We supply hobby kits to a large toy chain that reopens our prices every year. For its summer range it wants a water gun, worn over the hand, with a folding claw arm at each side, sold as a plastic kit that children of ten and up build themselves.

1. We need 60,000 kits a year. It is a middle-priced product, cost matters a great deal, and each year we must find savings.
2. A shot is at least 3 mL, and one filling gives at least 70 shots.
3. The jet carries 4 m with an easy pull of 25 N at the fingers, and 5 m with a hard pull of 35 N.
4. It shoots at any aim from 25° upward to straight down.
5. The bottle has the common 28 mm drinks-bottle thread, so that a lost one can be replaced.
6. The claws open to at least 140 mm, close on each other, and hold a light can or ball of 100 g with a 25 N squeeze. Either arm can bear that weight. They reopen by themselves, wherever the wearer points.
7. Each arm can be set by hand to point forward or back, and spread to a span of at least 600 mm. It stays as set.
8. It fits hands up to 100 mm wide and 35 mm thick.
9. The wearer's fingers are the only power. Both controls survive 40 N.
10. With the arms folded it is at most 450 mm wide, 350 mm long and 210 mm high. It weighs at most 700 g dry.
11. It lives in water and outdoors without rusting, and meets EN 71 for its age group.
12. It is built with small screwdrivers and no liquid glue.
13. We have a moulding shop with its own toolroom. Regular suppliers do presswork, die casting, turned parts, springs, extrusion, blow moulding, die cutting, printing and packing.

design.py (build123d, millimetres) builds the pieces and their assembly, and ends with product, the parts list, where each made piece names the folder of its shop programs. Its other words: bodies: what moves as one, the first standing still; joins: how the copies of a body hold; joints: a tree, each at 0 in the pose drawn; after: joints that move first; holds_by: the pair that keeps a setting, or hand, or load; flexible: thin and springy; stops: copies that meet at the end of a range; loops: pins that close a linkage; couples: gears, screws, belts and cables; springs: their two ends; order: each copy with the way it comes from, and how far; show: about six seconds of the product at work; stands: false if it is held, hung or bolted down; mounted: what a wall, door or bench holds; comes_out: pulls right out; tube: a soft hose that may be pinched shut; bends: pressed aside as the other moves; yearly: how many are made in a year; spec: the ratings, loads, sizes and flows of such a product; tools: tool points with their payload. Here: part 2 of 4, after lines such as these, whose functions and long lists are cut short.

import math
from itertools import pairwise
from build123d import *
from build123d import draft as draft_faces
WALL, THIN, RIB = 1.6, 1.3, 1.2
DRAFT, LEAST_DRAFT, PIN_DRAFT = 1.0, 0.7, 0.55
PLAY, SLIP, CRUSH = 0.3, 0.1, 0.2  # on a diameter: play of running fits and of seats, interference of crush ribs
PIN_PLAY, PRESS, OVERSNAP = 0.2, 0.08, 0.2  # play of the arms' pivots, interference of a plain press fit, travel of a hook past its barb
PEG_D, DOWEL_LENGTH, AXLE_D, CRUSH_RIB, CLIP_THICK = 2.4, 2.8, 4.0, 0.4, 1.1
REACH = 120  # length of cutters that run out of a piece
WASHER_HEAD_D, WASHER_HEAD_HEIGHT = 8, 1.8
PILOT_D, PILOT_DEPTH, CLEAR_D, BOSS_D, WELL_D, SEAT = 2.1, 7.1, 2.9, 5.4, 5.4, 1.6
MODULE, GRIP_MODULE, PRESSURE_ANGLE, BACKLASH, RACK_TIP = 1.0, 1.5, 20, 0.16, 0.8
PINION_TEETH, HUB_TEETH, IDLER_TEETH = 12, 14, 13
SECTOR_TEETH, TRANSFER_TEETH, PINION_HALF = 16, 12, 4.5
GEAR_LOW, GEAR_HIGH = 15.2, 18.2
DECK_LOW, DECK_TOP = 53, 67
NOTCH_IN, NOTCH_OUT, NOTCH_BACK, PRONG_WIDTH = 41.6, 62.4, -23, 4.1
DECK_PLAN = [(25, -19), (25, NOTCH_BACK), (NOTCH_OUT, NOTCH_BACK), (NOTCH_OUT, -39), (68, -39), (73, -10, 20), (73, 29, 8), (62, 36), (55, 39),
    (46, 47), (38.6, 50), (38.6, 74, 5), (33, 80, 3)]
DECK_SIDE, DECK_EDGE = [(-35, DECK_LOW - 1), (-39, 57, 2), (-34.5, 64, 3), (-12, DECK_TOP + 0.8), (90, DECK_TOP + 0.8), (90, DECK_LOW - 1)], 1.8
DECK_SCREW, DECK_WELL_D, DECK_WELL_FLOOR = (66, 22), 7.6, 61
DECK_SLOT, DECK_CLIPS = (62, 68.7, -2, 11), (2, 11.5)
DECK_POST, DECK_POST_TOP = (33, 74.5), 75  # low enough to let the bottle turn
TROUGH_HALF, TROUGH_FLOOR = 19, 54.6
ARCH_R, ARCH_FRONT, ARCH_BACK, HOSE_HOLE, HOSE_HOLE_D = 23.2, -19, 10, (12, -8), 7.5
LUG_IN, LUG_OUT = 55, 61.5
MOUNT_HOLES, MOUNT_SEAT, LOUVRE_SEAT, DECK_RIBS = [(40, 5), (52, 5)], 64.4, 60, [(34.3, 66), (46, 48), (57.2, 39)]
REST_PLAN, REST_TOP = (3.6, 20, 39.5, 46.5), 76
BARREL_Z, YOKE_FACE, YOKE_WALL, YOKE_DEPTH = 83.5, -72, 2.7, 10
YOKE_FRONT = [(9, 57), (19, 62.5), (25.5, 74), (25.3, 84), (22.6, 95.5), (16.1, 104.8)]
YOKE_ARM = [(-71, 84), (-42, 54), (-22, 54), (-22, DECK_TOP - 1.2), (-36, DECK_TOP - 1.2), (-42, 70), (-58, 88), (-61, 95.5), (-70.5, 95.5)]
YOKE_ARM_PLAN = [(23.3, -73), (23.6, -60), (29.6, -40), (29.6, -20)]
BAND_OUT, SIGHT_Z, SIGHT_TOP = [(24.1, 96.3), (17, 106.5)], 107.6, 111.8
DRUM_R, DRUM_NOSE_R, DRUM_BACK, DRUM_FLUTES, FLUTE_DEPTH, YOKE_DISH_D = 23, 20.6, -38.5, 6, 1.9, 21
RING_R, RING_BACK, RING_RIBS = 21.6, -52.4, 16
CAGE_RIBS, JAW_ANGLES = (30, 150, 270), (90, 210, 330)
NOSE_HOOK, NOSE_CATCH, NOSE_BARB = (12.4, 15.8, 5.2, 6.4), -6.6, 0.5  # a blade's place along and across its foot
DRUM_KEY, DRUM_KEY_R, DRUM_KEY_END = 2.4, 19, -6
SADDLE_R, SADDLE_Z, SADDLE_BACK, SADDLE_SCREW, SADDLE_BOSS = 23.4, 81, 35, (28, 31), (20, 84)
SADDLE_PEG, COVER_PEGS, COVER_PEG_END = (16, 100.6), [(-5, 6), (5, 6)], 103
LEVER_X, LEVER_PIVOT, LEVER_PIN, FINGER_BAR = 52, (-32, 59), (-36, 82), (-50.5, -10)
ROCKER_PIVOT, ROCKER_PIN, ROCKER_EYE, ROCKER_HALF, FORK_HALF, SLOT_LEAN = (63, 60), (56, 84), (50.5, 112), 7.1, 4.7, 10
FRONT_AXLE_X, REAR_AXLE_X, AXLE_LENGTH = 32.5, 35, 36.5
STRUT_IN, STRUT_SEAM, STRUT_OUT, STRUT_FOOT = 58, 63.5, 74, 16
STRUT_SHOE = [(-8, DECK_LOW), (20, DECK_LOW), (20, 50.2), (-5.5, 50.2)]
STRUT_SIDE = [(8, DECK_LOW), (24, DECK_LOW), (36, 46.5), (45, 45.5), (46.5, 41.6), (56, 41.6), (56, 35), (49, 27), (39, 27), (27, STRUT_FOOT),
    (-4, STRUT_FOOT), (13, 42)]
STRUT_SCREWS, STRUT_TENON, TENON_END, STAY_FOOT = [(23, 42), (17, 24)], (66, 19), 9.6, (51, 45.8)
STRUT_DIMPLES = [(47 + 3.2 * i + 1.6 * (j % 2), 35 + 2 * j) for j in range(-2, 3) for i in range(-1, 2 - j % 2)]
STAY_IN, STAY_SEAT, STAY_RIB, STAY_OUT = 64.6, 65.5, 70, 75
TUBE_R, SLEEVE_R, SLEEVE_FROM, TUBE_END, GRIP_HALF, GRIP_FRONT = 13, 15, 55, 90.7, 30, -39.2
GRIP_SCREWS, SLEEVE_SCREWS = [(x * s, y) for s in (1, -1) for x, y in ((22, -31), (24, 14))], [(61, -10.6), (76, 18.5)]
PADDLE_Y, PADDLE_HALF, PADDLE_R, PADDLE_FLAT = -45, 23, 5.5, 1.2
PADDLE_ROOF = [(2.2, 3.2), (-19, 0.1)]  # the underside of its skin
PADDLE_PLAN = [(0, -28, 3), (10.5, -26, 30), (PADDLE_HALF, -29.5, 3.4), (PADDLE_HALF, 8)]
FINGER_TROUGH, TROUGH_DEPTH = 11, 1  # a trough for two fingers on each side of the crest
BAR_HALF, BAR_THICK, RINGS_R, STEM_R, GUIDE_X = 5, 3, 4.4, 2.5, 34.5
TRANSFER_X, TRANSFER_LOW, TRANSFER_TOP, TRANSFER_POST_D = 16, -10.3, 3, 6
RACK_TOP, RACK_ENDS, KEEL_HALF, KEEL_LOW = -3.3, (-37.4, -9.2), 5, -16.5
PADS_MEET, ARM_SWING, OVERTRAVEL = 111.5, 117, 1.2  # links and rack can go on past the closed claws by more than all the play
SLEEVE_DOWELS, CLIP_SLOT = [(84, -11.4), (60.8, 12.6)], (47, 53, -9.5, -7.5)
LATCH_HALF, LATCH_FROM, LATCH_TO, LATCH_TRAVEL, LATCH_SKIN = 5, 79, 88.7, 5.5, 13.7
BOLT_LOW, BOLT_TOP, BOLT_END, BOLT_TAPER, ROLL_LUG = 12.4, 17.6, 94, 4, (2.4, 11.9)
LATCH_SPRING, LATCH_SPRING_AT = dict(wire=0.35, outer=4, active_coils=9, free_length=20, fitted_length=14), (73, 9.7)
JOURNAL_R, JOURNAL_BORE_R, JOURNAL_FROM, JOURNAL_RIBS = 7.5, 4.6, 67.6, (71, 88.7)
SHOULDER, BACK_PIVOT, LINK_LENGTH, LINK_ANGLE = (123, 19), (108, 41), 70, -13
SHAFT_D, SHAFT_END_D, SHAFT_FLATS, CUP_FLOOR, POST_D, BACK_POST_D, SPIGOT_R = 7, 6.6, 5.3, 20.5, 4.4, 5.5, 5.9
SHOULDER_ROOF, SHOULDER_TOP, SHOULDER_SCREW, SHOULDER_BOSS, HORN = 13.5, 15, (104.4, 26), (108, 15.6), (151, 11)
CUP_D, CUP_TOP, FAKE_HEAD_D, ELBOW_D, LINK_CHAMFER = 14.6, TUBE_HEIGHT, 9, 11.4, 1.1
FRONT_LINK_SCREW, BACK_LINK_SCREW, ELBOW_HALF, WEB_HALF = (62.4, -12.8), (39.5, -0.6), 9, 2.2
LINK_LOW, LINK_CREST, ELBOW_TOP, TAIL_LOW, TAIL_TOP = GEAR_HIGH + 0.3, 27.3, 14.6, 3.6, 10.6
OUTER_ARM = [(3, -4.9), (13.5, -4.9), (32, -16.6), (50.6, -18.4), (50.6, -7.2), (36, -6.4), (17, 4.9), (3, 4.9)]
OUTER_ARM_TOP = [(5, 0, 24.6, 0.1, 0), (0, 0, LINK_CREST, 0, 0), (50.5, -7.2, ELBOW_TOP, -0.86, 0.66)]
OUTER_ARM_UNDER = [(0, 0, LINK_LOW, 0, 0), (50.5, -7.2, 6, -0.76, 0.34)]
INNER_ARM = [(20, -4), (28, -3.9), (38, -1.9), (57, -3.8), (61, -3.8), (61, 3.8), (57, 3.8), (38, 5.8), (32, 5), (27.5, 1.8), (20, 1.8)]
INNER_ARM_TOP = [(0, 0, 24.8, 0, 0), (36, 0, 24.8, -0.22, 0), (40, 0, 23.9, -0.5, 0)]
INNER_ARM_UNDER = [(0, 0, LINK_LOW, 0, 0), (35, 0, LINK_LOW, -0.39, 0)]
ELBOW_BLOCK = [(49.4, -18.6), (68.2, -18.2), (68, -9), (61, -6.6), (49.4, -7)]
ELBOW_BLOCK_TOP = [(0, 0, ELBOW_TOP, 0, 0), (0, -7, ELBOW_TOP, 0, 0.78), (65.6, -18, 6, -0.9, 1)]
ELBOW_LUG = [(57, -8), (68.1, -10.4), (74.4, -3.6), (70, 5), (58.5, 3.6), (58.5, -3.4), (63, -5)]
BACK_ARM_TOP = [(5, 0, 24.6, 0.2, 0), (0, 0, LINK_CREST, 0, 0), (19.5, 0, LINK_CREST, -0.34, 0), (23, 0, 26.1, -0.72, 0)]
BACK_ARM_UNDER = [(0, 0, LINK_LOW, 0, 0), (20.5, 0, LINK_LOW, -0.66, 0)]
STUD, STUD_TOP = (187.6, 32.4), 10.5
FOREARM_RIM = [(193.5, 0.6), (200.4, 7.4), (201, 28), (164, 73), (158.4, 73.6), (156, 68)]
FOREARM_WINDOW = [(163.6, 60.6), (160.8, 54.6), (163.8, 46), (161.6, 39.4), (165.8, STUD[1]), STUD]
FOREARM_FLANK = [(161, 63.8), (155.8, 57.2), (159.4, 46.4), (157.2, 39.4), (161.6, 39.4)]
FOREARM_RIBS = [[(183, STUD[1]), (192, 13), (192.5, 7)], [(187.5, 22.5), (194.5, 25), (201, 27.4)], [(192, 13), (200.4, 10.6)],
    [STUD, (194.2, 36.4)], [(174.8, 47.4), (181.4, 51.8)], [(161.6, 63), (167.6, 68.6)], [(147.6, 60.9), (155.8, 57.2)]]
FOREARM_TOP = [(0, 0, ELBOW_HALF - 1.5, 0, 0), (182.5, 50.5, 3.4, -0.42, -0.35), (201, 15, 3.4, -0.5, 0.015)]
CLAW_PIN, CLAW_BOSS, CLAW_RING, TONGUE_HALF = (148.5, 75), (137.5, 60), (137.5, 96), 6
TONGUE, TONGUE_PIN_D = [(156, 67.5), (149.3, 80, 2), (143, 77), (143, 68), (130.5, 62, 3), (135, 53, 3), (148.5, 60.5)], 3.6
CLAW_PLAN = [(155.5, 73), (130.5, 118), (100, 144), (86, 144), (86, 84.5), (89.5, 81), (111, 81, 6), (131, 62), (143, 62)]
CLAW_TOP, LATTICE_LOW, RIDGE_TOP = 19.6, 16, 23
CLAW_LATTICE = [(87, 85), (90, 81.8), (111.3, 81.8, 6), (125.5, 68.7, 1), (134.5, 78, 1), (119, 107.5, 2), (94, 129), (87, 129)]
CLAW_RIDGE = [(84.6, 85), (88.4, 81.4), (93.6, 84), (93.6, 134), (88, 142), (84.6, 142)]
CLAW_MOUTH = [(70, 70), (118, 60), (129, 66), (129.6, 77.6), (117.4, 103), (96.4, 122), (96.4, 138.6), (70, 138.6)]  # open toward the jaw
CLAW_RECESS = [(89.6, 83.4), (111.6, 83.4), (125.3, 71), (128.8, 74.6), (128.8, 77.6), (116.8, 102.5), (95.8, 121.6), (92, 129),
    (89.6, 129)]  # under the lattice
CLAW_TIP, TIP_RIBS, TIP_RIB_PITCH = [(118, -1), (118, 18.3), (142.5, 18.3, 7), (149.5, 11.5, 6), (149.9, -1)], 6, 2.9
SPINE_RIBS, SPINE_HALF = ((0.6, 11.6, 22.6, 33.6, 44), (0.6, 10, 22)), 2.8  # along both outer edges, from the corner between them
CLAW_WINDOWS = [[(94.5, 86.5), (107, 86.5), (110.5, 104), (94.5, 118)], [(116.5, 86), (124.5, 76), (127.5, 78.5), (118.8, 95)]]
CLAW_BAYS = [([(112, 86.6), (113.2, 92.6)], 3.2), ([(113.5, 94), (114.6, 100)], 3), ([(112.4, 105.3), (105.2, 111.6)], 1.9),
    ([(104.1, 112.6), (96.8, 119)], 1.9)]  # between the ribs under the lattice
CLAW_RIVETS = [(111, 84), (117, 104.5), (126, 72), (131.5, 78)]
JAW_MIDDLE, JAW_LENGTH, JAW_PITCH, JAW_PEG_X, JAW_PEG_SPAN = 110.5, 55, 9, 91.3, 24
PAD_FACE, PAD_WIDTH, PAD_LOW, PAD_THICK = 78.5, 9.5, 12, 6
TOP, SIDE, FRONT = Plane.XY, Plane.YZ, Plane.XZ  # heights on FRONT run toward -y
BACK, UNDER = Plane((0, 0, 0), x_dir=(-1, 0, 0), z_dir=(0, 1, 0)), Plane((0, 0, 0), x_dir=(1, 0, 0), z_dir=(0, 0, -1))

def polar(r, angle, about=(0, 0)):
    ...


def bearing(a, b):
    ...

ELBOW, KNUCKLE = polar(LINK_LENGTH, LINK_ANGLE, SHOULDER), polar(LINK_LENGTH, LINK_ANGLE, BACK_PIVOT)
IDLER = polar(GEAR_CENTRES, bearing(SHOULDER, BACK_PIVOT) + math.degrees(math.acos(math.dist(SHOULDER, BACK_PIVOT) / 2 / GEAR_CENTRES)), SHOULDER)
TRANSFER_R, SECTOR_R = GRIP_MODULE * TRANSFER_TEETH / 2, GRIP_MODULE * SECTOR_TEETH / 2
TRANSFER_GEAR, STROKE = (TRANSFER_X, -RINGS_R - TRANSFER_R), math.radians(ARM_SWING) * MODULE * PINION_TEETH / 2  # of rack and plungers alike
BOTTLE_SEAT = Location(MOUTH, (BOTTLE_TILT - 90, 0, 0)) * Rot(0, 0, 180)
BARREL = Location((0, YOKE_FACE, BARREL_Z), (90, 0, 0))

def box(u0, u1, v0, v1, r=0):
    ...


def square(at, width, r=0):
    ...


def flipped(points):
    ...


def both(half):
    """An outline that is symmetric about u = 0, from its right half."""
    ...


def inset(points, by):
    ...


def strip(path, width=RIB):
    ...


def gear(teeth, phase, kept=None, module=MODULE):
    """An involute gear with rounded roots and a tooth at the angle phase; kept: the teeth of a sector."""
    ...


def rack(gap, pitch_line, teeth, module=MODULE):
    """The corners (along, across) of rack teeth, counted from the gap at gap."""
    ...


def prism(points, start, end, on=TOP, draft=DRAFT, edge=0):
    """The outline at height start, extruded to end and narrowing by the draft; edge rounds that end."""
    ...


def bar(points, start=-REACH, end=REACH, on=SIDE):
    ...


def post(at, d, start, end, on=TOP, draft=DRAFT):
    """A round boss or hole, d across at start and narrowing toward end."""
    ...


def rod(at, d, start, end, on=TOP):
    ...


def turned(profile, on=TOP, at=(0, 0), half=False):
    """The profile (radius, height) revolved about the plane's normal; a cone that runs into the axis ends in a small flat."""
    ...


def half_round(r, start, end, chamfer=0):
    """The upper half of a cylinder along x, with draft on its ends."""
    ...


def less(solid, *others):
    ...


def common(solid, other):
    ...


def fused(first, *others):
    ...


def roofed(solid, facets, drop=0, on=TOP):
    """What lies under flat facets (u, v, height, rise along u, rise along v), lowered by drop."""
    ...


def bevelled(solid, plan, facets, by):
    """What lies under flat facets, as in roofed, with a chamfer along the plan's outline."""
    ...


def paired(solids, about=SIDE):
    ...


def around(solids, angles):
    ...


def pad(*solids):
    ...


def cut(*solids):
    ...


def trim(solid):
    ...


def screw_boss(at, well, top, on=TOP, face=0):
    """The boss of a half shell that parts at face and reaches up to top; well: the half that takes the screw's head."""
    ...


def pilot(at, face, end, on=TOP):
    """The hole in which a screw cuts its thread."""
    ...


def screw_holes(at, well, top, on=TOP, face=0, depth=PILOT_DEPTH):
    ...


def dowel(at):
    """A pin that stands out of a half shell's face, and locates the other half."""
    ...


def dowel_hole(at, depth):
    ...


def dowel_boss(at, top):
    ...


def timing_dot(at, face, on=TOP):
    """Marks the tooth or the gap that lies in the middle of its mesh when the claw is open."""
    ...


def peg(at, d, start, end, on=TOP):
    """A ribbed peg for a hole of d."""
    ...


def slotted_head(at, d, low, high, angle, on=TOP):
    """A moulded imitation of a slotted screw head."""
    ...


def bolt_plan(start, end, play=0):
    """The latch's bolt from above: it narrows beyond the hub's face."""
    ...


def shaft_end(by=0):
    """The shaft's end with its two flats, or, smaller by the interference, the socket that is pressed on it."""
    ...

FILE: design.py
def link_cup(tooth, kept):
    """The cup at a link's pivot, over its toothed hub."""
    return [post((0, 0), CUP_D, GEAR_HIGH, CUP_TOP), Solid.extrude(Pos(0, 0, GEAR_LOW) * gear(HUB_TEETH, tooth, kept), (0, 0, GEAR_HIGH - GEAR_LOW))]


def cup_hollow():
    vanes = around([prism(box(WASHER_HEAD_D / 2 + 0.2, 8, -0.75, 0.75), GEAR_HIGH, CUP_TOP - 0.3)], range(10, 360, 90))
    return less(post((0, 0), CUP_D - 2 * THIN, CUP_TOP + 1, CUP_FLOOR), *vanes)


def channel(plan, facets, under, ribs=()):
    """A link's arm between the facets of its top and those of its underside, and the groove in that underside."""
    wide = bar(square((35, 0), 120), -30, 40, TOP)
    arm = less(bevelled(prism(plan, 1, 30, draft=LEAST_DRAFT), plan, facets, LINK_CHAMFER), roofed(wide, under))
    return arm, less(roofed(prism(inset(plan, THIN + 0.1), 0.5, 30, draft=LEAST_DRAFT), facets, 1.7),
        *(prism(strip(r, 1.8), 30, 0, draft=LEAST_DRAFT) for r in ribs), post((0, 0), CUP_D + 1, 30, 0))


def front_link_half(lower, well):
    end, tooth, face = (LINK_LENGTH, 0), bearing(SHOULDER, IDLER) - LINK_ANGLE, ELBOW_BLOCK[0][1]
    front, front_groove = channel(OUTER_ARM, OUTER_ARM_TOP, OUTER_ARM_UNDER, [[(22, -14), (28, 1)], [(38, -20), (41, -4)]])
    back, back_groove = channel(INNER_ARM, INNER_ARM_TOP, INNER_ARM_UNDER, [[(46, -5), (46, 9)], [(22, -5), (22, 9)]])
    with BuildPart() as link:
        pad(front, back)
        cut(back_groove, front_groove)
        # cup and toothed hub, elbow block, lug, and the clasp on the block's face
        pad(*link_cup(tooth, range(-5, 2)),
            Solid.extrude(Pos(0, 0, GEAR_HIGH) * gear(HUB_TEETH, tooth, [-5]), (0, 0, 5)),  # the last tooth runs up into the arm
            roofed(prism(ELBOW_BLOCK, 0, 16), ELBOW_BLOCK_TOP),
            roofed(prism(ELBOW_LUG, ELBOW_HALF + 0.3, 16), ELBOW_BLOCK_TOP[:2]),
            post(end, ELBOW_D, ELBOW_HALF + 0.3, ELBOW_TOP),
            slotted_head(end, FAKE_HEAD_D, ELBOW_TOP - 0.3, ELBOW_TOP + 2.2, 70),
            bar(box(55, 63, face - 1.2, face + 1), 0, 1.2, TOP),
            *(bar(box(x - 0.6, x + 0.6, face - 1.6, face + 1), 0, 2.4, TOP) for x in (55, 63)))
        cut(cup_hollow(),
            less(roofed(prism(inset(ELBOW_BLOCK, THIN), -1, 16), ELBOW_BLOCK_TOP, 2), screw_boss(FRONT_LINK_SCREW, well, 16),
                prism(box(60, 70 if well else 64.6, -25, 0), 16, -2, draft=LEAST_DRAFT)),
            *screw_holes(FRONT_LINK_SCREW, well, 20, depth=7.8),
            post(end, POST_D + PIN_PLAY, ELBOW_HALF, 14.4, draft=PIN_DRAFT),
            shaft_end(PRESS))
        if lower:
            mirror(about=TOP, mode=Mode.REPLACE)
    return link.part


def make_left_front_link_top():
    return front_link_half(lower=False, well=True)


def make_left_front_link_bottom():
    return front_link_half(lower=True, well=False)


def make_right_front_link_top():
    return front_link_half(lower=False, well=False)


def make_right_front_link_bottom():
    return front_link_half(lower=True, well=True)


def back_link_half(lower, well):
    """Its flank stops the front link's elbow at the end of the swing."""
    end, pitch = (LINK_LENGTH, 0), 360 / HUB_TEETH
    flank = ELBOW_D / 2 - 0.08 - math.dist(SHOULDER, BACK_PIVOT) * math.sin(math.radians(bearing(SHOULDER, BACK_PIVOT) - LINK_ANGLE - ARM_SWING))
    offset = (bearing(IDLER, BACK_PIVOT) - bearing(IDLER, SHOULDER)) * IDLER_TEETH / 360 - 0.5
    arm, groove = channel([(3, -3.8), (12, -3.3), (20, -3), (38, -4.6), (42, flank + 0.1), (45.6, flank + 0.1), (45.6, 3.8), (38, 3.8), (20, 6), (3, 4.9)],
        BACK_ARM_TOP, BACK_ARM_UNDER, [[(20, -5), (20, 9)]])
    tail, tail_groove = channel([(42.5, flank), (48.5, flank), (55.5, -7.8), (69, -4.9), (69, 4.7), (57, 1.4), (53, 4.4), (42.5, 4)],
        [(0, 0, TAIL_TOP, 0, 0)], [(0, 0, TAIL_LOW, 0, 0)], [[(55, -10), (55, 8)]])
    with BuildPart() as link:
        pad(less(arm, bar(box(30, 50, -9, 9), 0, TAIL_LOW, TOP)), tail)
        cut(less(groove, prism(box(35, 60, -12, 12), 30, 0, draft=LEAST_DRAFT)), less(tail_groove, post(end, 11.6, 12, 0)))
        pad(*link_cup(bearing(BACK_PIVOT, IDLER) - LINK_ANGLE + (0.5 + offset % 1) * pitch, range(-6, 1)),
            post(end, 10.7, WEB_HALF + 0.3, 12.5),
            slotted_head(end, FAKE_HEAD_D, 12, 14.3, 70),
            roofed(post(BACK_LINK_SCREW, WELL_D + 2 if well else BOSS_D + 0.4, 0, 19, draft=-LEAST_DRAFT), BACK_ARM_TOP, 1.2))
        cut(cup_hollow(),
            *screw_holes(BACK_LINK_SCREW, well, 20, depth=10.5),
            post(end, POST_D + PIN_PLAY, WEB_HALF, 11.5, draft=PIN_DRAFT),
            post((0, 0), BACK_POST_D + PIN_PLAY, SHOULDER_TOP, CUP_FLOOR + 0.3, draft=PIN_DRAFT))
        if lower:
            mirror(about=TOP, mode=Mode.REPLACE)
    return link.part


def make_left_back_link_top():
    return back_link_half(lower=False, well=True)


def make_left_back_link_bottom():
    return back_link_half(lower=True, well=False)


def make_right_back_link_top():
    return back_link_half(lower=False, well=False)


def make_right_back_link_bottom():
    return back_link_half(lower=True, well=True)


def make_forearm():
    """A web with walls and ribs on both faces, which sink toward the outer rim."""
    plan = [*FOREARM_RIM, (147.6, 60.9), *FOREARM_FLANK[1:], FOREARM_WINDOW[4], (171.5, 21), (186, 1.5)]
    walls = [(FOREARM_RIM, 2), (FOREARM_WINDOW, 1.5), ([STUD, FOREARM_WINDOW[0], (156.6, 68.6)], 1.5), (FOREARM_FLANK, 1.5),
        *((path, 1.4) for path in FOREARM_RIBS)]
    bays = [[(153, 67.9), (150.6, 72.4), (146.2, 72.4), (146.2, 76.6), (144.4, 75.8), (144.4, 71.2), (151.4, 66.1)],
        [(149.6, 64.6), (145, 68.4), (145, 66.6), (143.2, 65.4), (144.4, 60.9), (147.4, 62.5)]]
    with BuildPart() as forearm:
        pad(less(bar(plan, 0, RIB / 2, TOP), bar(FOREARM_WINDOW, -1, 2, TOP)),
            *(roofed(prism(strip(path, width), 0, 10, draft=LEAST_DRAFT), FOREARM_TOP) for path, width in walls),
            post(ELBOW, 11, 0, ELBOW_HALF),
            post(STUD, 5.8, 0, STUD_TOP),
            rod(KNUCKLE, 10, 0, WEB_HALF),
            post(KNUCKLE, POST_D, WEB_HALF, 11, draft=PIN_DRAFT),
            prism(TONGUE, 0, TONGUE_HALF, draft=LEAST_DRAFT),
            post(CLAW_PIN, TONGUE_PIN_D, TONGUE_HALF, TONGUE_HALF + 3.5, draft=PIN_DRAFT))
        cut(*(prism(bay, TONGUE_HALF + 0.1, RIB / 2, draft=LEAST_DRAFT) for bay in bays),
            post(ELBOW, 8.4, ELBOW_HALF + 1, 1),
            post(STUD, 3.2, STUD_TOP + 1, 1),
            post(CLAW_BOSS, BOSS_D, 0, TONGUE_HALF + 1, draft=-PIN_DRAFT))
        pad(post(ELBOW, POST_D, ELBOW_HALF, 0, draft=-PIN_DRAFT), post(ELBOW, POST_D, ELBOW_HALF, 14, draft=PIN_DRAFT))
        mirror(about=TOP)
    return forearm.part

def claw_half(lower, well):
    """well: it takes the head of the screw through the forearm; the second screw comes from below."""
    top, jaw_top, back, corner = CLAW_TOP, PAD_LOW + PAD_THICK, PAD_FACE + PAD_WIDTH, CLAW_PLAN[1]
    edges = bearing(corner, CLAW_PLAN[0]), bearing(corner, CLAW_PLAN[2])
    inward = edges[0] - 90, edges[1] + 90
    facets = [(0, 0, top, 0, 0), (140, 68, 15.5, -0.25, 0.25), *((*corner, 9.6, *polar(0.58, way)) for way in inward)]
    chamfers = [(*corner, 7.4, *polar(1.6, way)) for way in inward]
    ends = JAW_MIDDLE - JAW_LENGTH / 2, JAW_MIDDLE + JAW_LENGTH / 2
    pegs = [(JAW_PEG_X, JAW_MIDDLE + side * JAW_PEG_SPAN) for side in (1, -1)]
    tip = lambda x0, x1, by, low=0: common(prism(box(x0, x1, 120, 152), low, 20, draft=LEAST_DRAFT),
        bar(inset(CLAW_TIP, by)[1:-1] + [(CLAW_TIP[-1][0] - by, -2), (118, -2)]))
    across = lambda s, k, depth: [polar(-1, inward[k], polar(s, edges[k], corner)), polar(depth, inward[k], polar(s, edges[k], corner))]
    webs = [prism([(143.4, 76, 4), (146, 62), (158, 72), (151, 86)], 18, TONGUE_HALF),
        prism(strip([CLAW_RING, polar(-8, inward[0], CLAW_RING)], 3), 18, -2),
        *(prism(strip(across(s, k, 6), 1.7), 18, -2, draft=PIN_DRAFT) for k in (0, 1) for s in SPINE_RIBS[k][1:-1] if not 20 < s < 25),
        prism(inset(CLAW_MOUTH, -WALL), 22, -2, draft=LEAST_DRAFT)]
    with BuildPart() as claw:
        # spar, bosses, lattice, the ridge over the jaw, and the ribbed tip
        pad(roofed(prism(CLAW_PLAN, 0, 22), facets + chamfers),
            turned([(0, 0), (8.3, 0), (8, 18), (7, 19), (0, 19)], at=CLAW_BOSS),
            turned([(0, 7), (4.9, 7), (4.75, 16.4), (4.2, 17), (0, 17)], at=CLAW_PIN),
            turned([(0, 7), (4.2, 7), (4.05, 15.4), (3.6, 16), (0, 16)], at=CLAW_RING),
            prism(CLAW_LATTICE, LATTICE_LOW, top + 1.8, edge=0.6),
            roofed(prism(CLAW_RIDGE, LATTICE_LOW, 24), [(88.5, 0, RIDGE_TOP, -0.22, 0), (88.5, 0, RIDGE_TOP, 0.5, 0), (0, 135, RIDGE_TOP, 0, -0.55),
                (0, 85, RIDGE_TOP, 0, 0.5)]),
            *(tip(x, x + 1.6, 0) for x in (85.9 + TIP_RIB_PITCH * k for k in range(TIP_RIBS))),
            tip(86.2, 101.7, 1.5))
        # hollow spar, and the mouth
        spar = fused(roofed(roofed(prism(inset(CLAW_PLAN, WALL), -1, 22), facets, 1.5), chamfers, 2), tip(87.9, 100.2, 1.5 + WALL, -1))
        cut(less(spar, screw_boss(CLAW_RING, lower, 22), post(CLAW_BOSS, 16, 18.5, -2), *webs),
            less(fused(prism(CLAW_MOUTH, -1, LATTICE_LOW + 0.4), prism(CLAW_RECESS, LATTICE_LOW, jaw_top + 0.3)),
                *(post(p, 6.2, 24, PAD_LOW) for p in pegs), post(CLAW_BOSS, 16, 18.5, -2)),
            prism(box(70, back + 0.5, ends[0] - 3, ends[1] + 0.4), -1, jaw_top, draft=LEAST_DRAFT))
        # teeth and tip hook
        pad(*(bar([(86, y - 3.6), (86, y + 3.6), (81.4, y + 1.4, 0.8), (81.4, y - 1.4, 0.8)], jaw_top, jaw_top + 2.4, TOP)
                for y in (JAW_MIDDLE + (k - 2.5) * JAW_PITCH for k in range(6))),
            roofed(prism([(87, ends[1] + 0.7), (87, ends[1] + 4.6), (PAD_FACE + 1.2, ends[1] + 2.4), (PAD_FACE + 1.2, ends[1] + 0.7)], 15, 22),
                [(86, 0, 20.4, 0.4, 0)]))
        cut(*(f for w in CLAW_WINDOWS for f in (prism(w, 12, 26, draft=-DRAFT), prism(w, top - 0.2, 26, draft=-38))),
            *(rod(p, 1.7, top + 1.2, 24) for p in CLAW_RIVETS),
            *(rod(p, PEG_D, PAD_LOW - 0.3, PAD_LOW + 5) for p in pegs),
            less(rod(CLAW_PIN, 7.4, 16.2, 18), bar(strip([polar(-5, 20, CLAW_PIN), polar(5, 20, CLAW_PIN)], 1), 15, 19, TOP)),
            *(prism(strip(across((a + b) / 2, k, WALL + 0.2), b - a - 1.3), -1, SPINE_HALF) for k in (0, 1) for a, b in pairwise(SPINE_RIBS[k])),
            *(prism(strip(bay, width), LATTICE_LOW, top - 0.1) for bay, width in CLAW_BAYS))
        # the forearm's tongue is clamped on a spigot, and its two pins keep the claw from turning
        cut(prism(inset(TONGUE, -0.2), -1, TONGUE_HALF, draft=LEAST_DRAFT),
            post(CLAW_PIN, TONGUE_PIN_D + SLIP, TONGUE_HALF - 0.1, 14.4, draft=PIN_DRAFT),
            less(post(CLAW_BOSS, 13.4, -1, 16.6, draft=1.8), post(CLAW_BOSS, 8, TONGUE_HALF, 18, draft=-1.2)),
            *screw_holes(CLAW_RING, lower, 22, depth=11),
            rod(CLAW_RING, WELL_D + 0.4, 14.4, 17))
        if well:
            cut(*screw_holes(CLAW_BOSS, True, 22, face=TONGUE_HALF))
        else:
            pad(post(CLAW_BOSS, BOSS_D, TONGUE_HALF + 1, 0.1 - TONGUE_HALF, draft=PIN_DRAFT))
            cut(pilot(CLAW_BOSS, -TONGUE_HALF, 6),
                post(CLAW_BOSS, 4.6, 20, 7.4),
                rod(CLAW_BOSS, 7, 18, 20))
        if lower:
            mirror(about=TOP, mode=Mode.REPLACE)
    return claw.part


def make_left_claw_top():
    return claw_half(lower=False, well=True)


def make_left_claw_bottom():
    return claw_half(lower=True, well=False)


def make_right_claw_top():
    return claw_half(lower=False, well=False)


def make_right_claw_bottom():
    return claw_half(lower=True, well=True)


def make_inner_jaw():
    """Backs the pad; its face is at z = 0, and its pegs stand up into the claw."""
    half = JAW_LENGTH / 2
    teeth = [(x, (2.5 - k) * JAW_PITCH + dy, r) for k in range(6) for x, dy, r in ((86, 3.4, 1), (82.3, 1.2, 1), (82.3, -1.2, 1), (86, -3.4, 1))]
    back = [(95, -half, 3), (95, -20, 1), (93, -18, 1), (93, -6, 1), (95, -4, 1)]
    plan = [(86, -half), *back, *((x, -y, r) for x, y, r in back[::-1]), (86, half), *teeth]
    with BuildPart() as jaw:
        pad(bar(plan, -2.6, 0, TOP), *(peg((JAW_PEG_X, y), PEG_D, 0, 4.5) for y in (JAW_PEG_SPAN, -JAW_PEG_SPAN)))
        cut(*paired([bar(box(87.2, 91.4, 0.7, half - 7, 0.6), -3, -1.8, TOP), rod((JAW_PEG_X, JAW_PEG_SPAN), 2.2, -3, -1.6)], FRONT))
    return jaw.part


def make_jaw_pad():
    with BuildPart() as foam:
        with BuildSketch():
            RectangleRounded(PAD_WIDTH, JAW_LENGTH, 0.5)
        extrude(amount=PAD_THICK)
    return foam.part


# Cross tube and struts


def tube_shell(lower, by=0):
    """The outside of a half of the cross tube and its grip, or, by a wall smaller, the room in it."""
    ear, floor = [(PADDLE_Y - 7.5 + by, -8), (PADDLE_Y - 7.5 + by, 7.5 - by, 7.4 - by)], WALL + 0.2 - KEEL_LOW
    back = [(-43.6, 7.6 - by), (-40 + by, floor - by), (-21, floor - by, 20), (-5, 12.6 - by)] if lower else [(-39, 8.6 - by), (-4, 12.6 - by)]
    grip = common(prism(box(-GRIP_HALF + by, GRIP_HALF - by, GRIP_FRONT + by if by else -60, -1), 0, 20), bar(ear + back + [(0, 12.6 - by), (0, -8)]))
    grip = grip if lower else roofed(grip, [(side * GRIP_HALF, -39, 6.2 - 1.4 * by, -side, 0.114) for side in (1, -1)])
    palm = prism(inset([(-46, 0), (-36, 21, 8), (36, 21, 8), (46, 0)], by), 0, 11.5 - by, edge=5 - by)
    return [half_round(TUBE_R - by, -SLEEVE_FROM - 3, SLEEVE_FROM + 3), *paired([half_round(SLEEVE_R - by, SLEEVE_FROM + by, TUBE_END - by)]), grip,
        palm]


def paddle_room(top):
    """The gap for the paddle, and the bearings of its shaft in the ears."""
    gap = box(-PADDLE_HALF - 0.3, PADDLE_HALF + 0.3, -60, GRIP_FRONT)
    hollow = common(prism(box(PADDLE_HALF + 2.2, GRIP_HALF - WALL, PADDLE_Y - 9, GRIP_FRONT - 0.1), -1, 9),
        bar([(PADDLE_Y - 5.9, -8), (PADDLE_Y - 5.9, 5.9, 5.8), (GRIP_FRONT + 2, 6.2), (GRIP_FRONT + 2, -8)]))
    opening = [prism(gap, -1, PADDLE_R + 0.3, draft=LEAST_DRAFT),
        prism(inset(gap, 0.2)[:2] + box(-PADDLE_HALF - 0.1, PADDLE_HALF + 0.1, -60, PADDLE_Y + 0.5)[2:], PADDLE_R, 12,
            draft=-DRAFT)] if top else [prism(gap, -0.1, 20, draft=-LEAST_DRAFT)]
    return opening + paired([hollow, rod((PADDLE_Y, 0), AXLE_D + PLAY, PADDLE_HALF, PADDLE_HALF + 3, SIDE)])


def tube_ribs():
    """Guides for the plungers, the hubs' bearings, and the stops of their roll."""
    wall = lambda x, back=22: prism(box(x - 0.1, x + 1.9, -22, back), 17, -2, draft=LEAST_DRAFT)
    crest = RINGS_R + RACK_TIP * GRIP_MODULE
    backing = prism(box(TRANSFER_X - 7, TRANSFER_X + 7, crest, crest + 1.9), 13, -2, draft=LEAST_DRAFT)
    stop = prism(box(JOURNAL_RIBS[0] - 2, JOURNAL_RIBS[0] + 1, -ROLL_LUG[0] - 3, -ROLL_LUG[0]), 16, 10.3)
    return paired([backing, wall(GUIDE_X, 9), *(wall(x) for x in JOURNAL_RIBS)]) + around([stop], (0, 180))


def tube_bearings():
    return [rod((0, 0), 2 * STEM_R + PLAY, GUIDE_X - 1, GUIDE_X + 3, SIDE),
        rod((0, 0), 2 * JOURNAL_R + PLAY, JOURNAL_RIBS[0] - 1, TUBE_END + 2, SIDE)]


def sleeve_lug(top):
    return prism(box(SLEEVE_SCREWS[1][0] - 4.4, SLEEVE_SCREWS[1][0] + 4.4, 10, SLEEVE_SCREWS[1][1] + 4.4, 3), 0, top)


def tube_bosses(well):
    x, y = SLEEVE_SCREWS[0]
    return [*(screw_boss(p, well, 20) for p in GRIP_SCREWS),
        *paired([screw_boss((x, y), well, 16), prism(strip([(x, y), (x, -17)], 5.6), 16, -2, draft=LEAST_DRAFT),
            *(dowel_boss(p, 16) for p in SLEEVE_DOWELS)])]


def make_cross_tube():
    seat, (tenon_x, tenon_y) = [(-8, -1), (-8, 12), (-4, STRUT_FOOT), (25, STRUT_FOOT), (25, -1)], STRUT_TENON
    slot = LATCH_HALF + PIN_PLAY / 2
    with BuildPart() as tube:
        # tube, grip, seats of the struts and housings of the latches
        pad(*tube_shell(False),
            *paired([common(prism(box(STRUT_IN - 0.5, STRUT_OUT, -9, 24), 0, 17), bar(seat)), sleeve_lug(9),
                turned([(0, 8), (3, 8), (2.9, 14.4, 1), (0, 14.4)], at=(81, -8.6)),
                prism(box(STRUT_OUT - 2, TUBE_END - 0.1, -LATCH_HALF - 3.2, LATCH_HALF + 3.2), 0, LATCH_SKIN + WALL)]))
        rooms = tube_shell(False, WALL) + paired([prism(box(STRUT_IN + 1.2, JOURNAL_RIBS[0] + 0.2, -3, 24 - WALL), 0, STRUT_FOOT - WALL),
                prism(box(LATCH_SPRING_AT[0] - 1, JOURNAL_RIBS[1] + 1, -LATCH_HALF - WALL, LATCH_HALF + WALL), 0, LATCH_SKIN, draft=PIN_DRAFT)])
        kept = tube_ribs() + tube_bosses(False) + paired([prism(box(STRUT_SEAM - 2, 73, tenon_y - 4.5, 25), 17, TENON_END - SEAT)])
        for room in rooms:
            cut(less(room, *kept))
        cut(*paddle_room(True),
            *(pilot(p, 0, 8) for p in GRIP_SCREWS),
            *paired([*(pilot(p, 0, PILOT_DEPTH) for p in SLEEVE_SCREWS), *(dowel_hole(p, 6) for p in SLEEVE_DOWELS), *tube_bearings(),
                less(prism(box(*CLIP_SLOT), TUBE_R, 5), half_round(TUBE_R - 0.6, 0, SLEEVE_FROM))]))
        # sockets for the struts' tenons, slots for the latches
        cut(*paired([prism(box(STRUT_SEAM - 0.2, tenon_x + 2.9, tenon_y - 2.95, tenon_y + 2.95), STRUT_FOOT + 0.1, TENON_END, draft=PIN_DRAFT),
                rod(STRUT_TENON, CLEAR_D, 5, 12), prism(box(STRUT_SEAM - 0.2, tenon_x + 2.9, -0.2, 3.2), STRUT_FOOT + 0.1, 12),
                bar(box(LATCH_FROM - LATCH_TRAVEL, LATCH_TO, -slot, slot), LATCH_SKIN - 1, 17, TOP),
                bar(box(LATCH_TO - 1, TUBE_END + 1, -slot + 0.1, slot - 0.1), BOLT_LOW - 0.15, 17, TOP)]))
        # posts of the transfer gears, whose ends locate the floor, and a rib that holds the rack down
        pad(*paired([less(post(TRANSFER_GEAR, TRANSFER_POST_D + 0.15, 10.5, TRANSFER_LOW - 1.5, draft=PIN_DRAFT),
                post(TRANSFER_GEAR, 3, TRANSFER_LOW - 2, 9, draft=PIN_DRAFT)),
                *(less(prism(box(TRANSFER_X - dx, TRANSFER_X + dx, TRANSFER_GEAR[1] - dy, TRANSFER_GEAR[1] + dy), 10.5, TRANSFER_TOP + 0.15),
                rod(TRANSFER_GEAR, 4, 0, 12)) for dx, dy in ((5.5, 0.7), (0.7, 5.5)))]),
            prism(box(-KEEL_HALF, KEEL_HALF, -22, -20.2), 9.8, RACK_TOP + 0.15, draft=LEAST_DRAFT))
    return tube.part


def lower_shell(start, end):
    """What closes the cross tube from below between start and end; built upside down."""
    deep, keel, rack_end = 0.15 - TRANSFER_LOW, 0.15 - KEEL_LOW, RACK_ENDS[1] + STROKE + OVERTRAVEL
    seat = (TRANSFER_POST_D - 0.15) / 2
    runners = [prism(box(-0.9, 0.9, -14, rack_end + 1), 18, deep), prism(box(-5, 5, rack_end, rack_end + 1.8), 14, -RACK_TOP),
        *paired([post(TRANSFER_GEAR, TRANSFER_POST_D + 3.4, 18, deep), prism(box(2.4, 4, rack_end + 1, rack_end + 8), 14, -RACK_TOP)])]
    with BuildPart() as shell:
        pad(*tube_shell(True), *paired([sleeve_lug(5), prism(box(STRUT_IN - 0.5, STRUT_OUT, 8, 24), 0, WALL)]))
        kept = tube_ribs() + tube_bosses(True) + runners
        for room in tube_shell(True, WALL):
            cut(less(room, *kept))
        cut(*paddle_room(False),
            prism(box(-KEEL_HALF - 0.45, KEEL_HALF + 0.45, GRIP_FRONT - 6, GRIP_FRONT + 4), -1, keel),
            *(h for p in GRIP_SCREWS for h in screw_holes(p, True, 22)),
            *paired([*(h for p in SLEEVE_SCREWS for h in screw_holes(p, True, 20)), *tube_bearings(),
                turned([(0, deep - 1), (seat + 0.4, deep - 1), (seat + 0.4, deep), (seat, deep + 0.4), (seat, deep + 3), (0, deep + 3)], at=TRANSFER_GEAR)]))
        # a shelf carries the rack under the paddle's gear; dowels locate the sleeves
        pad(bar(box(-KEEL_HALF - 1.5, KEEL_HALF + 1.5, PADDLE_Y - 1.5, GRIP_FRONT + 1, 0.5), keel, keel + WALL, TOP),
            *paired([dowel(p) for p in SLEEVE_DOWELS]))
        trim(prism(box(start, end, -70, 40), -DOWEL_LENGTH - 0.5, 22, draft=DRAFT))
        mirror(about=TOP, mode=Mode.REPLACE)
    return shell.part


def make_grip_floor():
    return lower_shell(-SLEEVE_FROM + 0.1, SLEEVE_FROM - 0.1)


def make_left_sleeve():
    return lower_shell(SLEEVE_FROM + 0.1, 100)


def make_right_sleeve():
    return lower_shell(-100, -SLEEVE_FROM - 0.1)


def keyed(start, end, play=0):
    """The paddle's shaft, or a hole for it: round, with a flat on top."""
    return less(rod((0, 0), AXLE_D + play, start, end, SIDE), bar(box(-3, 3, PADDLE_FLAT + play / 2, 3)))


def paddle_bore():
    return keyed(KEEL_HALF, REACH, SLIP)


def make_paddle():
    """Built about its pivot."""
    plan, sloped = both(PADDLE_PLAN), Plane((0, 0, 0), x_dir=(1, 0, 0), z_dir=(0, *polar(1, 97)))
    side = [(-35, -PADDLE_R), (-35, PADDLE_R + 2), (-3, PADDLE_R + 2), (-3, PADDLE_R), (PADDLE_R, PADDLE_R, PADDLE_R - 0.1), (PADDLE_R, -1.4),
        (3.7, -4.3), (0.8, -PADDLE_R)]
    ribs = [prism(box(-30, 30, -17.5, -16), 6, -3), *paired([prism(box(KEEL_HALF + 0.1, KEEL_HALF + 2, -17, 8), 6, -4)])]
    bow = (FINGER_TROUGH**2 + TROUGH_DEPTH**2) / (2 * TROUGH_DEPTH)
    trough = turned([(0, -32), (bow + 6.4, -32), (bow, -21.5, 14), (bow - 0.4, 8), (0, 8)],
        Plane(sloped.from_local_coords((FINGER_TROUGH - 0.3, 0, PADDLE_R - TROUGH_DEPTH + bow)), x_dir=(1, 0, 0), z_dir=sloped.y_dir))
    with BuildPart() as paddle:
        pad(prism(plan, -9, PADDLE_R, sloped, edge=2))
        trim(bar(side))
        cut(*paired([trough]))
        cut(less(common(prism(inset(plan, 2.6), -PADDLE_R - 1, 6), bar([(-30, -8), (2.4, -8), *PADDLE_ROOF, (-28, -4.6)])), *ribs),
            prism(box(-KEEL_HALF - 0.25, KEEL_HALF + 0.25, 0, 7), -6, 2.9),
            *paired([paddle_bore()]))
    return paddle.part


def make_paddle_shaft():
    with BuildPart() as shaft:
        pad(keyed(-PADDLE_HALF - 5, PADDLE_HALF + 5))
    return shaft.part


def make_paddle_gear():
    """A sector with a tang that lies under the paddle's skin and takes the fingers' force."""
    under_roof = lambda reach: polar(reach, bearing(*PADDLE_ROOF), PADDLE_ROOF[0])
    pocket = [(-8.4, -0.6, 0.6), (-7.2, -4.4, 2), (-3.6, -7.6, 2), (0.2, -8.3, 0.6), (0.2, -4), (-2.4, -3.2, 1), (-4, -0.2)]
    with BuildPart() as sector:
        pad(Solid.extrude(SIDE.location * gear(SECTOR_TEETH, -90, range(-3, 1), GRIP_MODULE), (KEEL_HALF, 0, 0)))
        trim(bar([(-15, -15), (2.2, -15), (2.2, -4), (3.6, -1.4), (3.4, 2.7), (-0.6, 2.7), (-15, -0.8)]))
        pad(bar([under_roof(4.6), under_roof(17.4), (-15, -0.8), (-3, -2.8)], 0, KEEL_HALF))
        cut(keyed(-1, KEEL_HALF + 1, SLIP), prism(pocket, KEEL_HALF, 1.5, SIDE))
        mirror(about=SIDE)
    return sector.part


def make_drive_rack():
    """Pushed back by the paddle's gear, it turns both transfer gears; at rest its two ears lie on the grip's front wall."""
    front, end = RACK_ENDS
    flank = rack(TRANSFER_GEAR[1], TRANSFER_X - TRANSFER_R, range(-4, 1), GRIP_MODULE)
    keel, root = rack(PADDLE_Y, -SECTOR_R, range(-3, 1), GRIP_MODULE), flank[0][1]
    ear = [(root + 3, front), (root + 3, front + 2), (root, front + 3.5)]
    with BuildPart() as slide:
        pad(bar(both([*ear, *((x, y) for y, x in flank[:-1]), (root, end)]), TRANSFER_LOW, RACK_TOP, TOP),
            bar([(keel[0][0], KEEL_LOW), *keel, (front - 2.4, keel[0][1]), (front, TRANSFER_LOW + 1), (front + 9, TRANSFER_LOW + 1),
                (front + 9, TRANSFER_LOW), (front + 1, KEEL_LOW)], -KEEL_HALF, KEEL_HALF))
        cut(prism(box(1.9 - root, root - 1.9, front + 2, end - 2), RACK_TOP + 1, TRANSFER_LOW + 2),
            prism(box(2 - KEEL_HALF, KEEL_HALF - 2, front + 1.5, front + 10), KEEL_LOW, TRANSFER_LOW),
            timing_dot((0, -PADDLE_Y), -KEEL_LOW, UNDER),
            *paired([timing_dot((root - 1.2, -TRANSFER_GEAR[1]), -TRANSFER_LOW, UNDER)]))
    return slide.part


def make_transfer_gear():
    """Meshes with the rack below and the plunger above, a whole number of teeth apart, so that it drops in right in every position."""
    with BuildPart() as wheel:
        extrude(Pos(0, 0, TRANSFER_LOW) * gear(TRANSFER_TEETH, 0, module=GRIP_MODULE), TRANSFER_TOP - TRANSFER_LOW, dir=(0, 0, 1))
        cut(post((0, 0), TRANSFER_POST_D + PIN_PLAY, TRANSFER_TOP + 0.1, TRANSFER_LOW - 1, draft=PIN_DRAFT),
            less(post((0, 0), 11.6, TRANSFER_TOP + 0.1, RACK_TOP), post((0, 0), 8.6, TRANSFER_TOP + 1, RACK_TOP - 1, draft=-DRAFT)))
    return wheel.part


def make_latch():
    """Locks the hub's roll with a bolt that the tube's end wall guides; built about the plane through its spring."""
    half, end = LATCH_HALF, LATCH_TO - 0.05
    side = [(78, 12), (78, 16), (82.5, 17.6, 3), (85, 22.6, 1), (87.8, 22.6, 1), (89.4, 18), (89.4, 12)]
    with BuildPart() as latch:
        pad(roofed(common(prism(box(LATCH_FROM, end, -half, half), LATCH_SKIN - 1, 25, draft=PIN_DRAFT), bar(side, on=FRONT)),
                [(0, y, 21.6, 0, -math.copysign(1, y)) for y in (half, -half)]),
            bar(box(LATCH_FROM, end, -half - 1.1, half + 1.1), LATCH_SKIN - 1.5, LATCH_SKIN - 0.15, TOP),
            prism(box(LATCH_FROM, end, -3.7, 3.7), LATCH_SKIN - 1, JOURNAL_R + 0.2),
            roofed(common(bar(bolt_plan(LATCH_TO - 1, BOLT_END), BOLT_LOW, BOLT_TOP, TOP), prism(box(80, BOLT_END, -half + 0.1, half - 0.1), BOLT_LOW, 20,
                draft=PIN_DRAFT)), [(BOLT_END, 0, BOLT_TOP - 0.5, -1, 0)]))
        cut(prism(box(LATCH_FROM + 1.3, LATCH_SPRING_AT[0] + LATCH_SPRING["fitted_length"] + 0.03, -2.3, 2.3), JOURNAL_R - 1, 15, draft=PIN_DRAFT),
            prism(box(LATCH_FROM - 1, LATCH_FROM + 2, -2.28, 2.28), JOURNAL_R - 1, LATCH_SPRING_AT[1] + 2.2, draft=PIN_DRAFT),
            prism(box(85.2, 86.8, -2.1, 2.1), 14, 20.6, draft=PIN_DRAFT))
    return latch.part


def strut_pilots(side):
    """The holes in the upper and lower tenon."""
    holes = (((side * DECK_SCREW[0], DECK_SCREW[1]), DECK_WELL_FLOOR - SEAT, -1), ((side * STRUT_TENON[0], STRUT_TENON[1]), TENON_END, 1))
    return [post(at, PILOT_D + 1.2, face - way * 60, face + way * PILOT_DEPTH, draft=PIN_DRAFT) for at, face, way in holes]


def strut_outer(side):
    facets = [(0, 0, STRUT_OUT, 0, 0), (-4, STRUT_FOOT, 69, 0.55, -0.36), (24, DECK_LOW, 70.5, -0.25, -0.75)]
    tenon = lambda y, z0, z1, half=2.7: prism(box(y - half, y + half, z0, z1), STRUT_SEAM, DECK_SCREW[0] + 2.7, SIDE, PIN_DRAFT)
    with BuildPart() as strut:
        pad(roofed(prism(STRUT_SIDE, STRUT_SEAM, STRUT_OUT + 1, SIDE), facets, on=SIDE),
            turned([(0, 68), (6.2, 68), (6, STRUT_OUT + 3.6, 1.2), (0, STRUT_OUT + 3.6)], SIDE, STRUT_SCREWS[0]),
            prism(STRUT_SHOE, STRUT_SEAM, STRUT_OUT - 1, SIDE),
            *(prism(box(y - 2.2, y + 2.2, 48.8, DECK_LOW - 0.05), STRUT_SEAM, STRUT_OUT + 0.4, SIDE) for y in DECK_CLIPS))
        cut(less(fused(roofed(prism(inset(STRUT_SIDE, WALL), STRUT_SEAM - 1, STRUT_OUT + 1, SIDE), facets, 2.2, SIDE),
                post(STRUT_SCREWS[0], 9, STRUT_SEAM - 1, STRUT_OUT + 1, SIDE)), *(screw_boss(p, False, 78, SIDE, STRUT_SEAM) for p in STRUT_SCREWS)))
        # pivot cap, dimples, panels and grooves
        cut(post(STRUT_SCREWS[0], 6.4, STRUT_OUT + 4, STRUT_OUT + 2.2, SIDE, 20),
            *(rod(p, 1.3, STRUT_OUT - 0.7, 80, SIDE) for p in STRUT_DIMPLES),
            *(bar(panel, STRUT_OUT - 0.6, 80, SIDE) for panel in ([(18, 27), (31, 27), (24.5, 19.5)], [(16.2, 26), (22.8, 18), (11.5, 18)])),
            *(bar(strip([p, polar(5, 0, p)], 1), STRUT_OUT - 0.6, 80, SIDE) for p in ((27.5, 19), (30.5, 22), (33.5, 25))))
        # tenons for deck and tube, and the tongue that shows in the deck's slot
        pad(tenon(DECK_SCREW[1], DECK_LOW - 1.5, DECK_WELL_FLOOR - SEAT),
            tenon(STRUT_TENON[1], TENON_END, STRUT_FOOT + 1.5),
            tenon(1.5, 13, STRUT_FOOT + 1, 1.5),
            strut_tongue(DECK_SLOT[1] - 2, DECK_SLOT[1] - 0.4))
        cut(*(h for p in STRUT_SCREWS for h in screw_holes(p, False, 78, SIDE, STRUT_SEAM, 8.5)), *strut_pilots(1))
        if side < 0:
            mirror(about=SIDE, mode=Mode.REPLACE)
    return strut.part


def strut_tongue(start, end):
    return bar(box(DECK_SLOT[2] + 0.6, DECK_SLOT[3] - 0.6, DECK_LOW - 1, DECK_TOP - 0.3), start, end)


def strut_inner(side):
    ear = [(44, 41), (56, 41), (55.5, 49, 3), (46, 49, 2)]
    with BuildPart() as strut:
        pad(prism(STRUT_SIDE, STRUT_SEAM, STRUT_IN, SIDE),
            prism(STRUT_SHOE, STRUT_SEAM, STRUT_IN + 0.3, SIDE),
            prism(ear, STRUT_IN + 3, STRUT_IN + 0.1, SIDE),
            post(STAY_FOOT, BOSS_D + 0.4, STRUT_IN + 3, STAY_SEAT, SIDE),
            strut_tongue(DECK_SLOT[0] + 0.3, STRUT_SEAM))
        cut(less(prism(inset(STRUT_SIDE, WALL), STRUT_SEAM + 1, STRUT_IN + WALL, SIDE),
                *(screw_boss(p, True, STRUT_IN, SIDE, STRUT_SEAM) for p in STRUT_SCREWS)),
            *(h for p in STRUT_SCREWS for h in screw_holes(p, True, STRUT_IN - 1, SIDE, STRUT_SEAM)),
            pilot(STAY_FOOT, STAY_SEAT, STRUT_IN - 1, SIDE))
        if side < 0:
            mirror(about=SIDE, mode=Mode.REPLACE)
    return strut.part


def make_left_strut():
    return strut_outer(1)


def make_right_strut():
    return strut_outer(-1)


def make_left_strut_lid():
    return strut_inner(1)


def make_right_strut_lid():
    return strut_inner(-1)


def make_stay():
    """Caps the deck's rear axle and ties it to the strut; built with its ring at the origin and its foot along +y."""
    foot = (math.dist(ROCKER_PIVOT, STAY_FOOT), 0)
    with BuildPart() as stay:
        pad(turned([(0, STAY_IN), (6.9, STAY_IN, 0.8), (7, STAY_RIB), (6.9, STAY_OUT, 1.2), (0, STAY_OUT)], SIDE),
            turned([(0, STAY_SEAT), (3.8, STAY_SEAT), (3.9, STAY_RIB), (3.8, STAY_OUT + 1, 0.6), (0, STAY_OUT + 1)], SIDE, foot),
            rod((-STAY_RIB, 0), 4, 5, foot[0] - 2, BACK))
        cut(less(post((0, 0), 11, STAY_IN - 1, STAY_OUT - 2.4, SIDE), post((0, 0), 7, STAY_OUT, STAY_IN + 0.4, SIDE)),
            rod((0, 0), AXLE_D + SLIP + CRUSH + SLIP, STAY_IN, REAR_AXLE_X + AXLE_LENGTH + 0.3, SIDE),
            less(rod((0, 0), 9, STAY_OUT - 1, STAY_OUT + 1, SIDE), bar(box(-0.6, 0.6, -6, 6))),
            *screw_holes(foot, True, STAY_OUT + 2, SIDE, STAY_SEAT))
    return stay.part


# Deck and barrel


def deck_side_holes():
    """The holes for the two axles on the +x side."""
    return fused(bar(box(-40, 72, 52, 68), 78, REACH), rod(LEVER_PIVOT, AXLE_D + SLIP, FRONT_AXLE_X, 80, SIDE),
        rod(ROCKER_PIVOT, AXLE_D + SLIP, REAR_AXLE_X, 80, SIDE), post(ROCKER_PIVOT, 9, STAY_IN - 0.1, 80, SIDE, -DRAFT))


def deck_front_holes():
    """The yoke's flat face, and in it the dish, the sight's hole and the windows for the nose cage's hooks."""
    face, (inner, outer, near, far) = -YOKE_FACE, NOSE_HOOK
    window = prism(inset(box(inner, outer, near - NOSE_BARB, far + NOSE_BARB), -SLIP / 2), -YOKE_WALL - 0.2, 1, draft=-PIN_DRAFT)
    return fused(bar(box(-30, 30, 55, 113), face, face + 60, FRONT), rod((0, BARREL_Z), YOKE_DISH_D, face - 0.8, face + 1, FRONT),
        rod((0, SIGHT_Z), PEG_D, face - YOKE_WALL - 0.2, face + 1, FRONT), *(BARREL * w for w in around(paired([window], FRONT), CAGE_RIBS)))


def yoke_back(z):
    """The thickness of the yoke's wall at a height."""
    return YOKE_WALL - (z - YOKE_FRONT[0][1]) * math.tan(math.radians(LEAST_DRAFT))


def arch(r, z, low, spread):
    """A round arch about height z, on legs that lean out by spread degrees."""
    touch = polar(r, spread, (0, z))
    foot = touch[0] + (touch[1] - low) * math.tan(math.radians(spread))
    return Face(Wire([Edge.make_line(*(FRONT.from_local_coords(p) for p in pair))
            for pair in (((-touch[0], touch[1]), (-foot, low)), ((-foot, low), (foot, low)),
            ((foot, low), touch))] + [Edge.make_three_point_arc(*(FRONT.from_local_coords(p) for p in (touch, (0, z + r), (-touch[0], touch[1]))))]))


def vault(r, z, low, spread=5):
    return Solid.extrude(Pos(0, -60, 0) * arch(r, z, low, spread), (0, 120, 0))


def socket_rest(low, by=0):
    """A pillar in the trough that carries the bottle's socket, or, by a wall smaller, the room in it."""
    facets = [(0, 0, REST_TOP, 0, 0), (REST_PLAN[1], 0, DECK_TOP - 1, -1, 0)]
    return less(roofed(prism(inset(box(*REST_PLAN), by), low, REST_TOP + 1), facets, 1.4 * by), BOTTLE_SEAT * socket_barrel(SLIP + 2 * by, 20))

def make_deck():
    plan, yoke_rear, keel = both(DECK_PLAN), YOKE_FACE + YOKE_DEPTH, YOKE_FRONT[0]
    lug = [(33, 55), (ROCKER_PIVOT[0] + 5.5, 54.5, 5), (ROCKER_PIVOT[0] + 5.3, 66, 5), (52, 66.5), (33, DECK_TOP - 0.1)]
    prong = [(-20, DECK_LOW), (-35, DECK_LOW), (-37.5, 56.5, 3), (-36.6, 63.6, 4), (-20, DECK_TOP - 0.8)]
    ribs = [*(prism(box(x - 0.75, x + 0.75, NOTCH_BACK, end), DECK_TOP, DECK_LOW + 1, draft=LEAST_DRAFT) for x, end in DECK_RIBS),
        prism(box(REAR_AXLE_X - 1.7, 38, ROCKER_PIVOT[0] - 3.4, ROCKER_PIVOT[0] + 3.4), DECK_TOP, DECK_LOW + 0.9)]
    seat = box(DECK_RIBS[0][0], DECK_RIBS[-1][0], MOUNT_HOLES[0][1] - 4.2, MOUNT_HOLES[0][1] + 4.2)
    with BuildPart() as deck:
        pad(common(prism(plan, DECK_LOW, DECK_TOP, edge=DECK_EDGE), bar(DECK_SIDE)),
            common(prism(box(-30, 30, ARCH_FRONT, ARCH_BACK), DECK_LOW, 110, draft=LEAST_DRAFT), vault(ARCH_R, BARREL_Z, 60)),
            *paired([common(prism(box(LUG_IN, LUG_OUT, 30, 75), 54, 70), bar(lug)), rod(ROCKER_PIVOT, 8, LUG_OUT - 1, STAY_IN, SIDE),
                common(prism(box(NOTCH_IN - PRONG_WIDTH, NOTCH_IN, -40, -21.5), DECK_LOW, 70), bar(prong)),
                prism(square(DECK_POST, 9, 4), DECK_TOP - 1, DECK_POST_TOP - 2, draft=8), post(DECK_POST, 7, DECK_POST_TOP - 2, DECK_POST_TOP),
                *(bar([(30, 66), (31.5, 69.5), (47, 69.5), (52, 66)], x, x + 1.8) for x in (LUG_IN + 0.3, LUG_OUT - 2.1)),
                *(prism(box(72, 74.6, y - 2.2, y + 2.2), DECK_LOW, 61) for y in DECK_CLIPS)]))
        # hollow underside, with a trough for the bottle
        room = fused(common(prism(inset(plan, WALL), DECK_LOW - 1, DECK_TOP - WALL),
                roofed(prism(box(-90, 90, -28, 90), DECK_LOW - 2, DECK_TOP), [(0, *DECK_SIDE[3], 0, 0.17)], WALL)),
            common(prism(box(-30, 30, ARCH_FRONT + WALL, ARCH_BACK + 2), DECK_LOW - 1, 110, draft=LEAST_DRAFT), vault(ARCH_R - WALL, BARREL_Z, 50)),
            *paired([post(DECK_POST, 4.6, DECK_LOW, DECK_POST_TOP - 3), prism(box(LUG_IN + 2, LUG_OUT - 2, 42, 57), DECK_LOW, 64.5)]))
        cut(less(room, prism(box(-TROUGH_HALF - WALL, TROUGH_HALF + WALL, ARCH_BACK + 1, 85), DECK_TOP, TROUGH_FLOOR - WALL),
                *(post(p, PEG_D + 2.6, 110, COVER_PEG_END) for p in COVER_PEGS),
                *paired([prism(box(DECK_SCREW[0] - 5.4, 80, DECK_SCREW[1] - 5.4, DECK_SCREW[1] + 5.4, 4), DECK_TOP, DECK_WELL_FLOOR - SEAT),
                post(SADDLE_SCREW, BOSS_D + 0.4, DECK_TOP, 59), *ribs]),
                prism(seat, DECK_TOP, MOUNT_SEAT), *(post(p, BOSS_D + PLAY + 2.6, DECK_TOP, LOUVRE_SEAT) for p in flipped(MOUNT_HOLES))))
        cut(prism(box(-TROUGH_HALF, TROUGH_HALF, ARCH_BACK - 3, 90), DECK_TOP + 0.1, TROUGH_FLOOR),
            *(rod(p, PEG_D, 99, 108) for p in COVER_PEGS),
            *paired([post(DECK_SCREW, DECK_WELL_D, DECK_TOP + 1, DECK_WELL_FLOOR), rod(DECK_SCREW, CLEAR_D, 55, 62),
                pilot(SADDLE_SCREW, DECK_TOP, 58), *(rod(p, CLEAR_D, LOUVRE_SEAT - 1, 68) for p in MOUNT_HOLES),
                bar(box(*DECK_SLOT), DECK_TOP - 3, DECK_TOP + 1, TOP), post(HOSE_HOLE, HOSE_HOLE_D, 110, 95),
                rod(DECK_POST, 4, DECK_POST_TOP - 1.5, 80)]))
        # seats for the louvre plate's bosses, and two rests under the bottle's socket
        pad(*paired([socket_rest(TROUGH_FLOOR - 1)]))
        cut(*(post(p, BOSS_D + PLAY + 0.1, DECK_TOP + 1, LOUVRE_SEAT + SEAT) for p in flipped(MOUNT_HOLES)),
            *paired([socket_rest(DECK_LOW - 1, WALL)]))
        # yoke round the drum: wall, rim, keel and side arms
        rim = common(prism(box(-30, 30, YOKE_FACE - 1, yoke_rear), keel[1], 106, draft=LEAST_DRAFT), bar(both(YOKE_FRONT), 0, REACH, FRONT))
        pocket = common(prism(box(-21.7, 21.7, YOKE_FACE + yoke_back(115), -40), 115, keel[1] + WALL, draft=LEAST_DRAFT),
            bar(both([(keel[0] - 0.4, keel[1] + WALL), (17.6, 63.6), (23, 73), (23, 120)]), 0, REACH, FRONT))
        pad(less(rim, pocket),
            bar(box(0.4 - keel[0], keel[0] - 0.4, yoke_rear - 1, ARCH_FRONT + 1), keel[1], keel[1] + WALL, TOP),
            prism(box(-2, 2, YOKE_FACE - 1, YOKE_FACE + 2), 104, SIGHT_Z + 2.3),
            prism(box(-DRUM_KEY / 2, DRUM_KEY / 2, YOKE_FACE + 1, YOKE_FACE - DRUM_KEY_END), keel[1] + 1, BARREL_Z - DRUM_KEY_R),
            prism(box(-4, 4, -25, -23.2), keel[1] + 1, BARREL_Z - RING_R - 0.65),  # carries the ribbed ring
            *paired([common(prism(strip(YOKE_ARM_PLAN, 2.6), DECK_LOW, 100, draft=PIN_DRAFT), bar(YOKE_ARM))]))
        cut(*paired([deck_side_holes()]), deck_front_holes())
    return deck.part
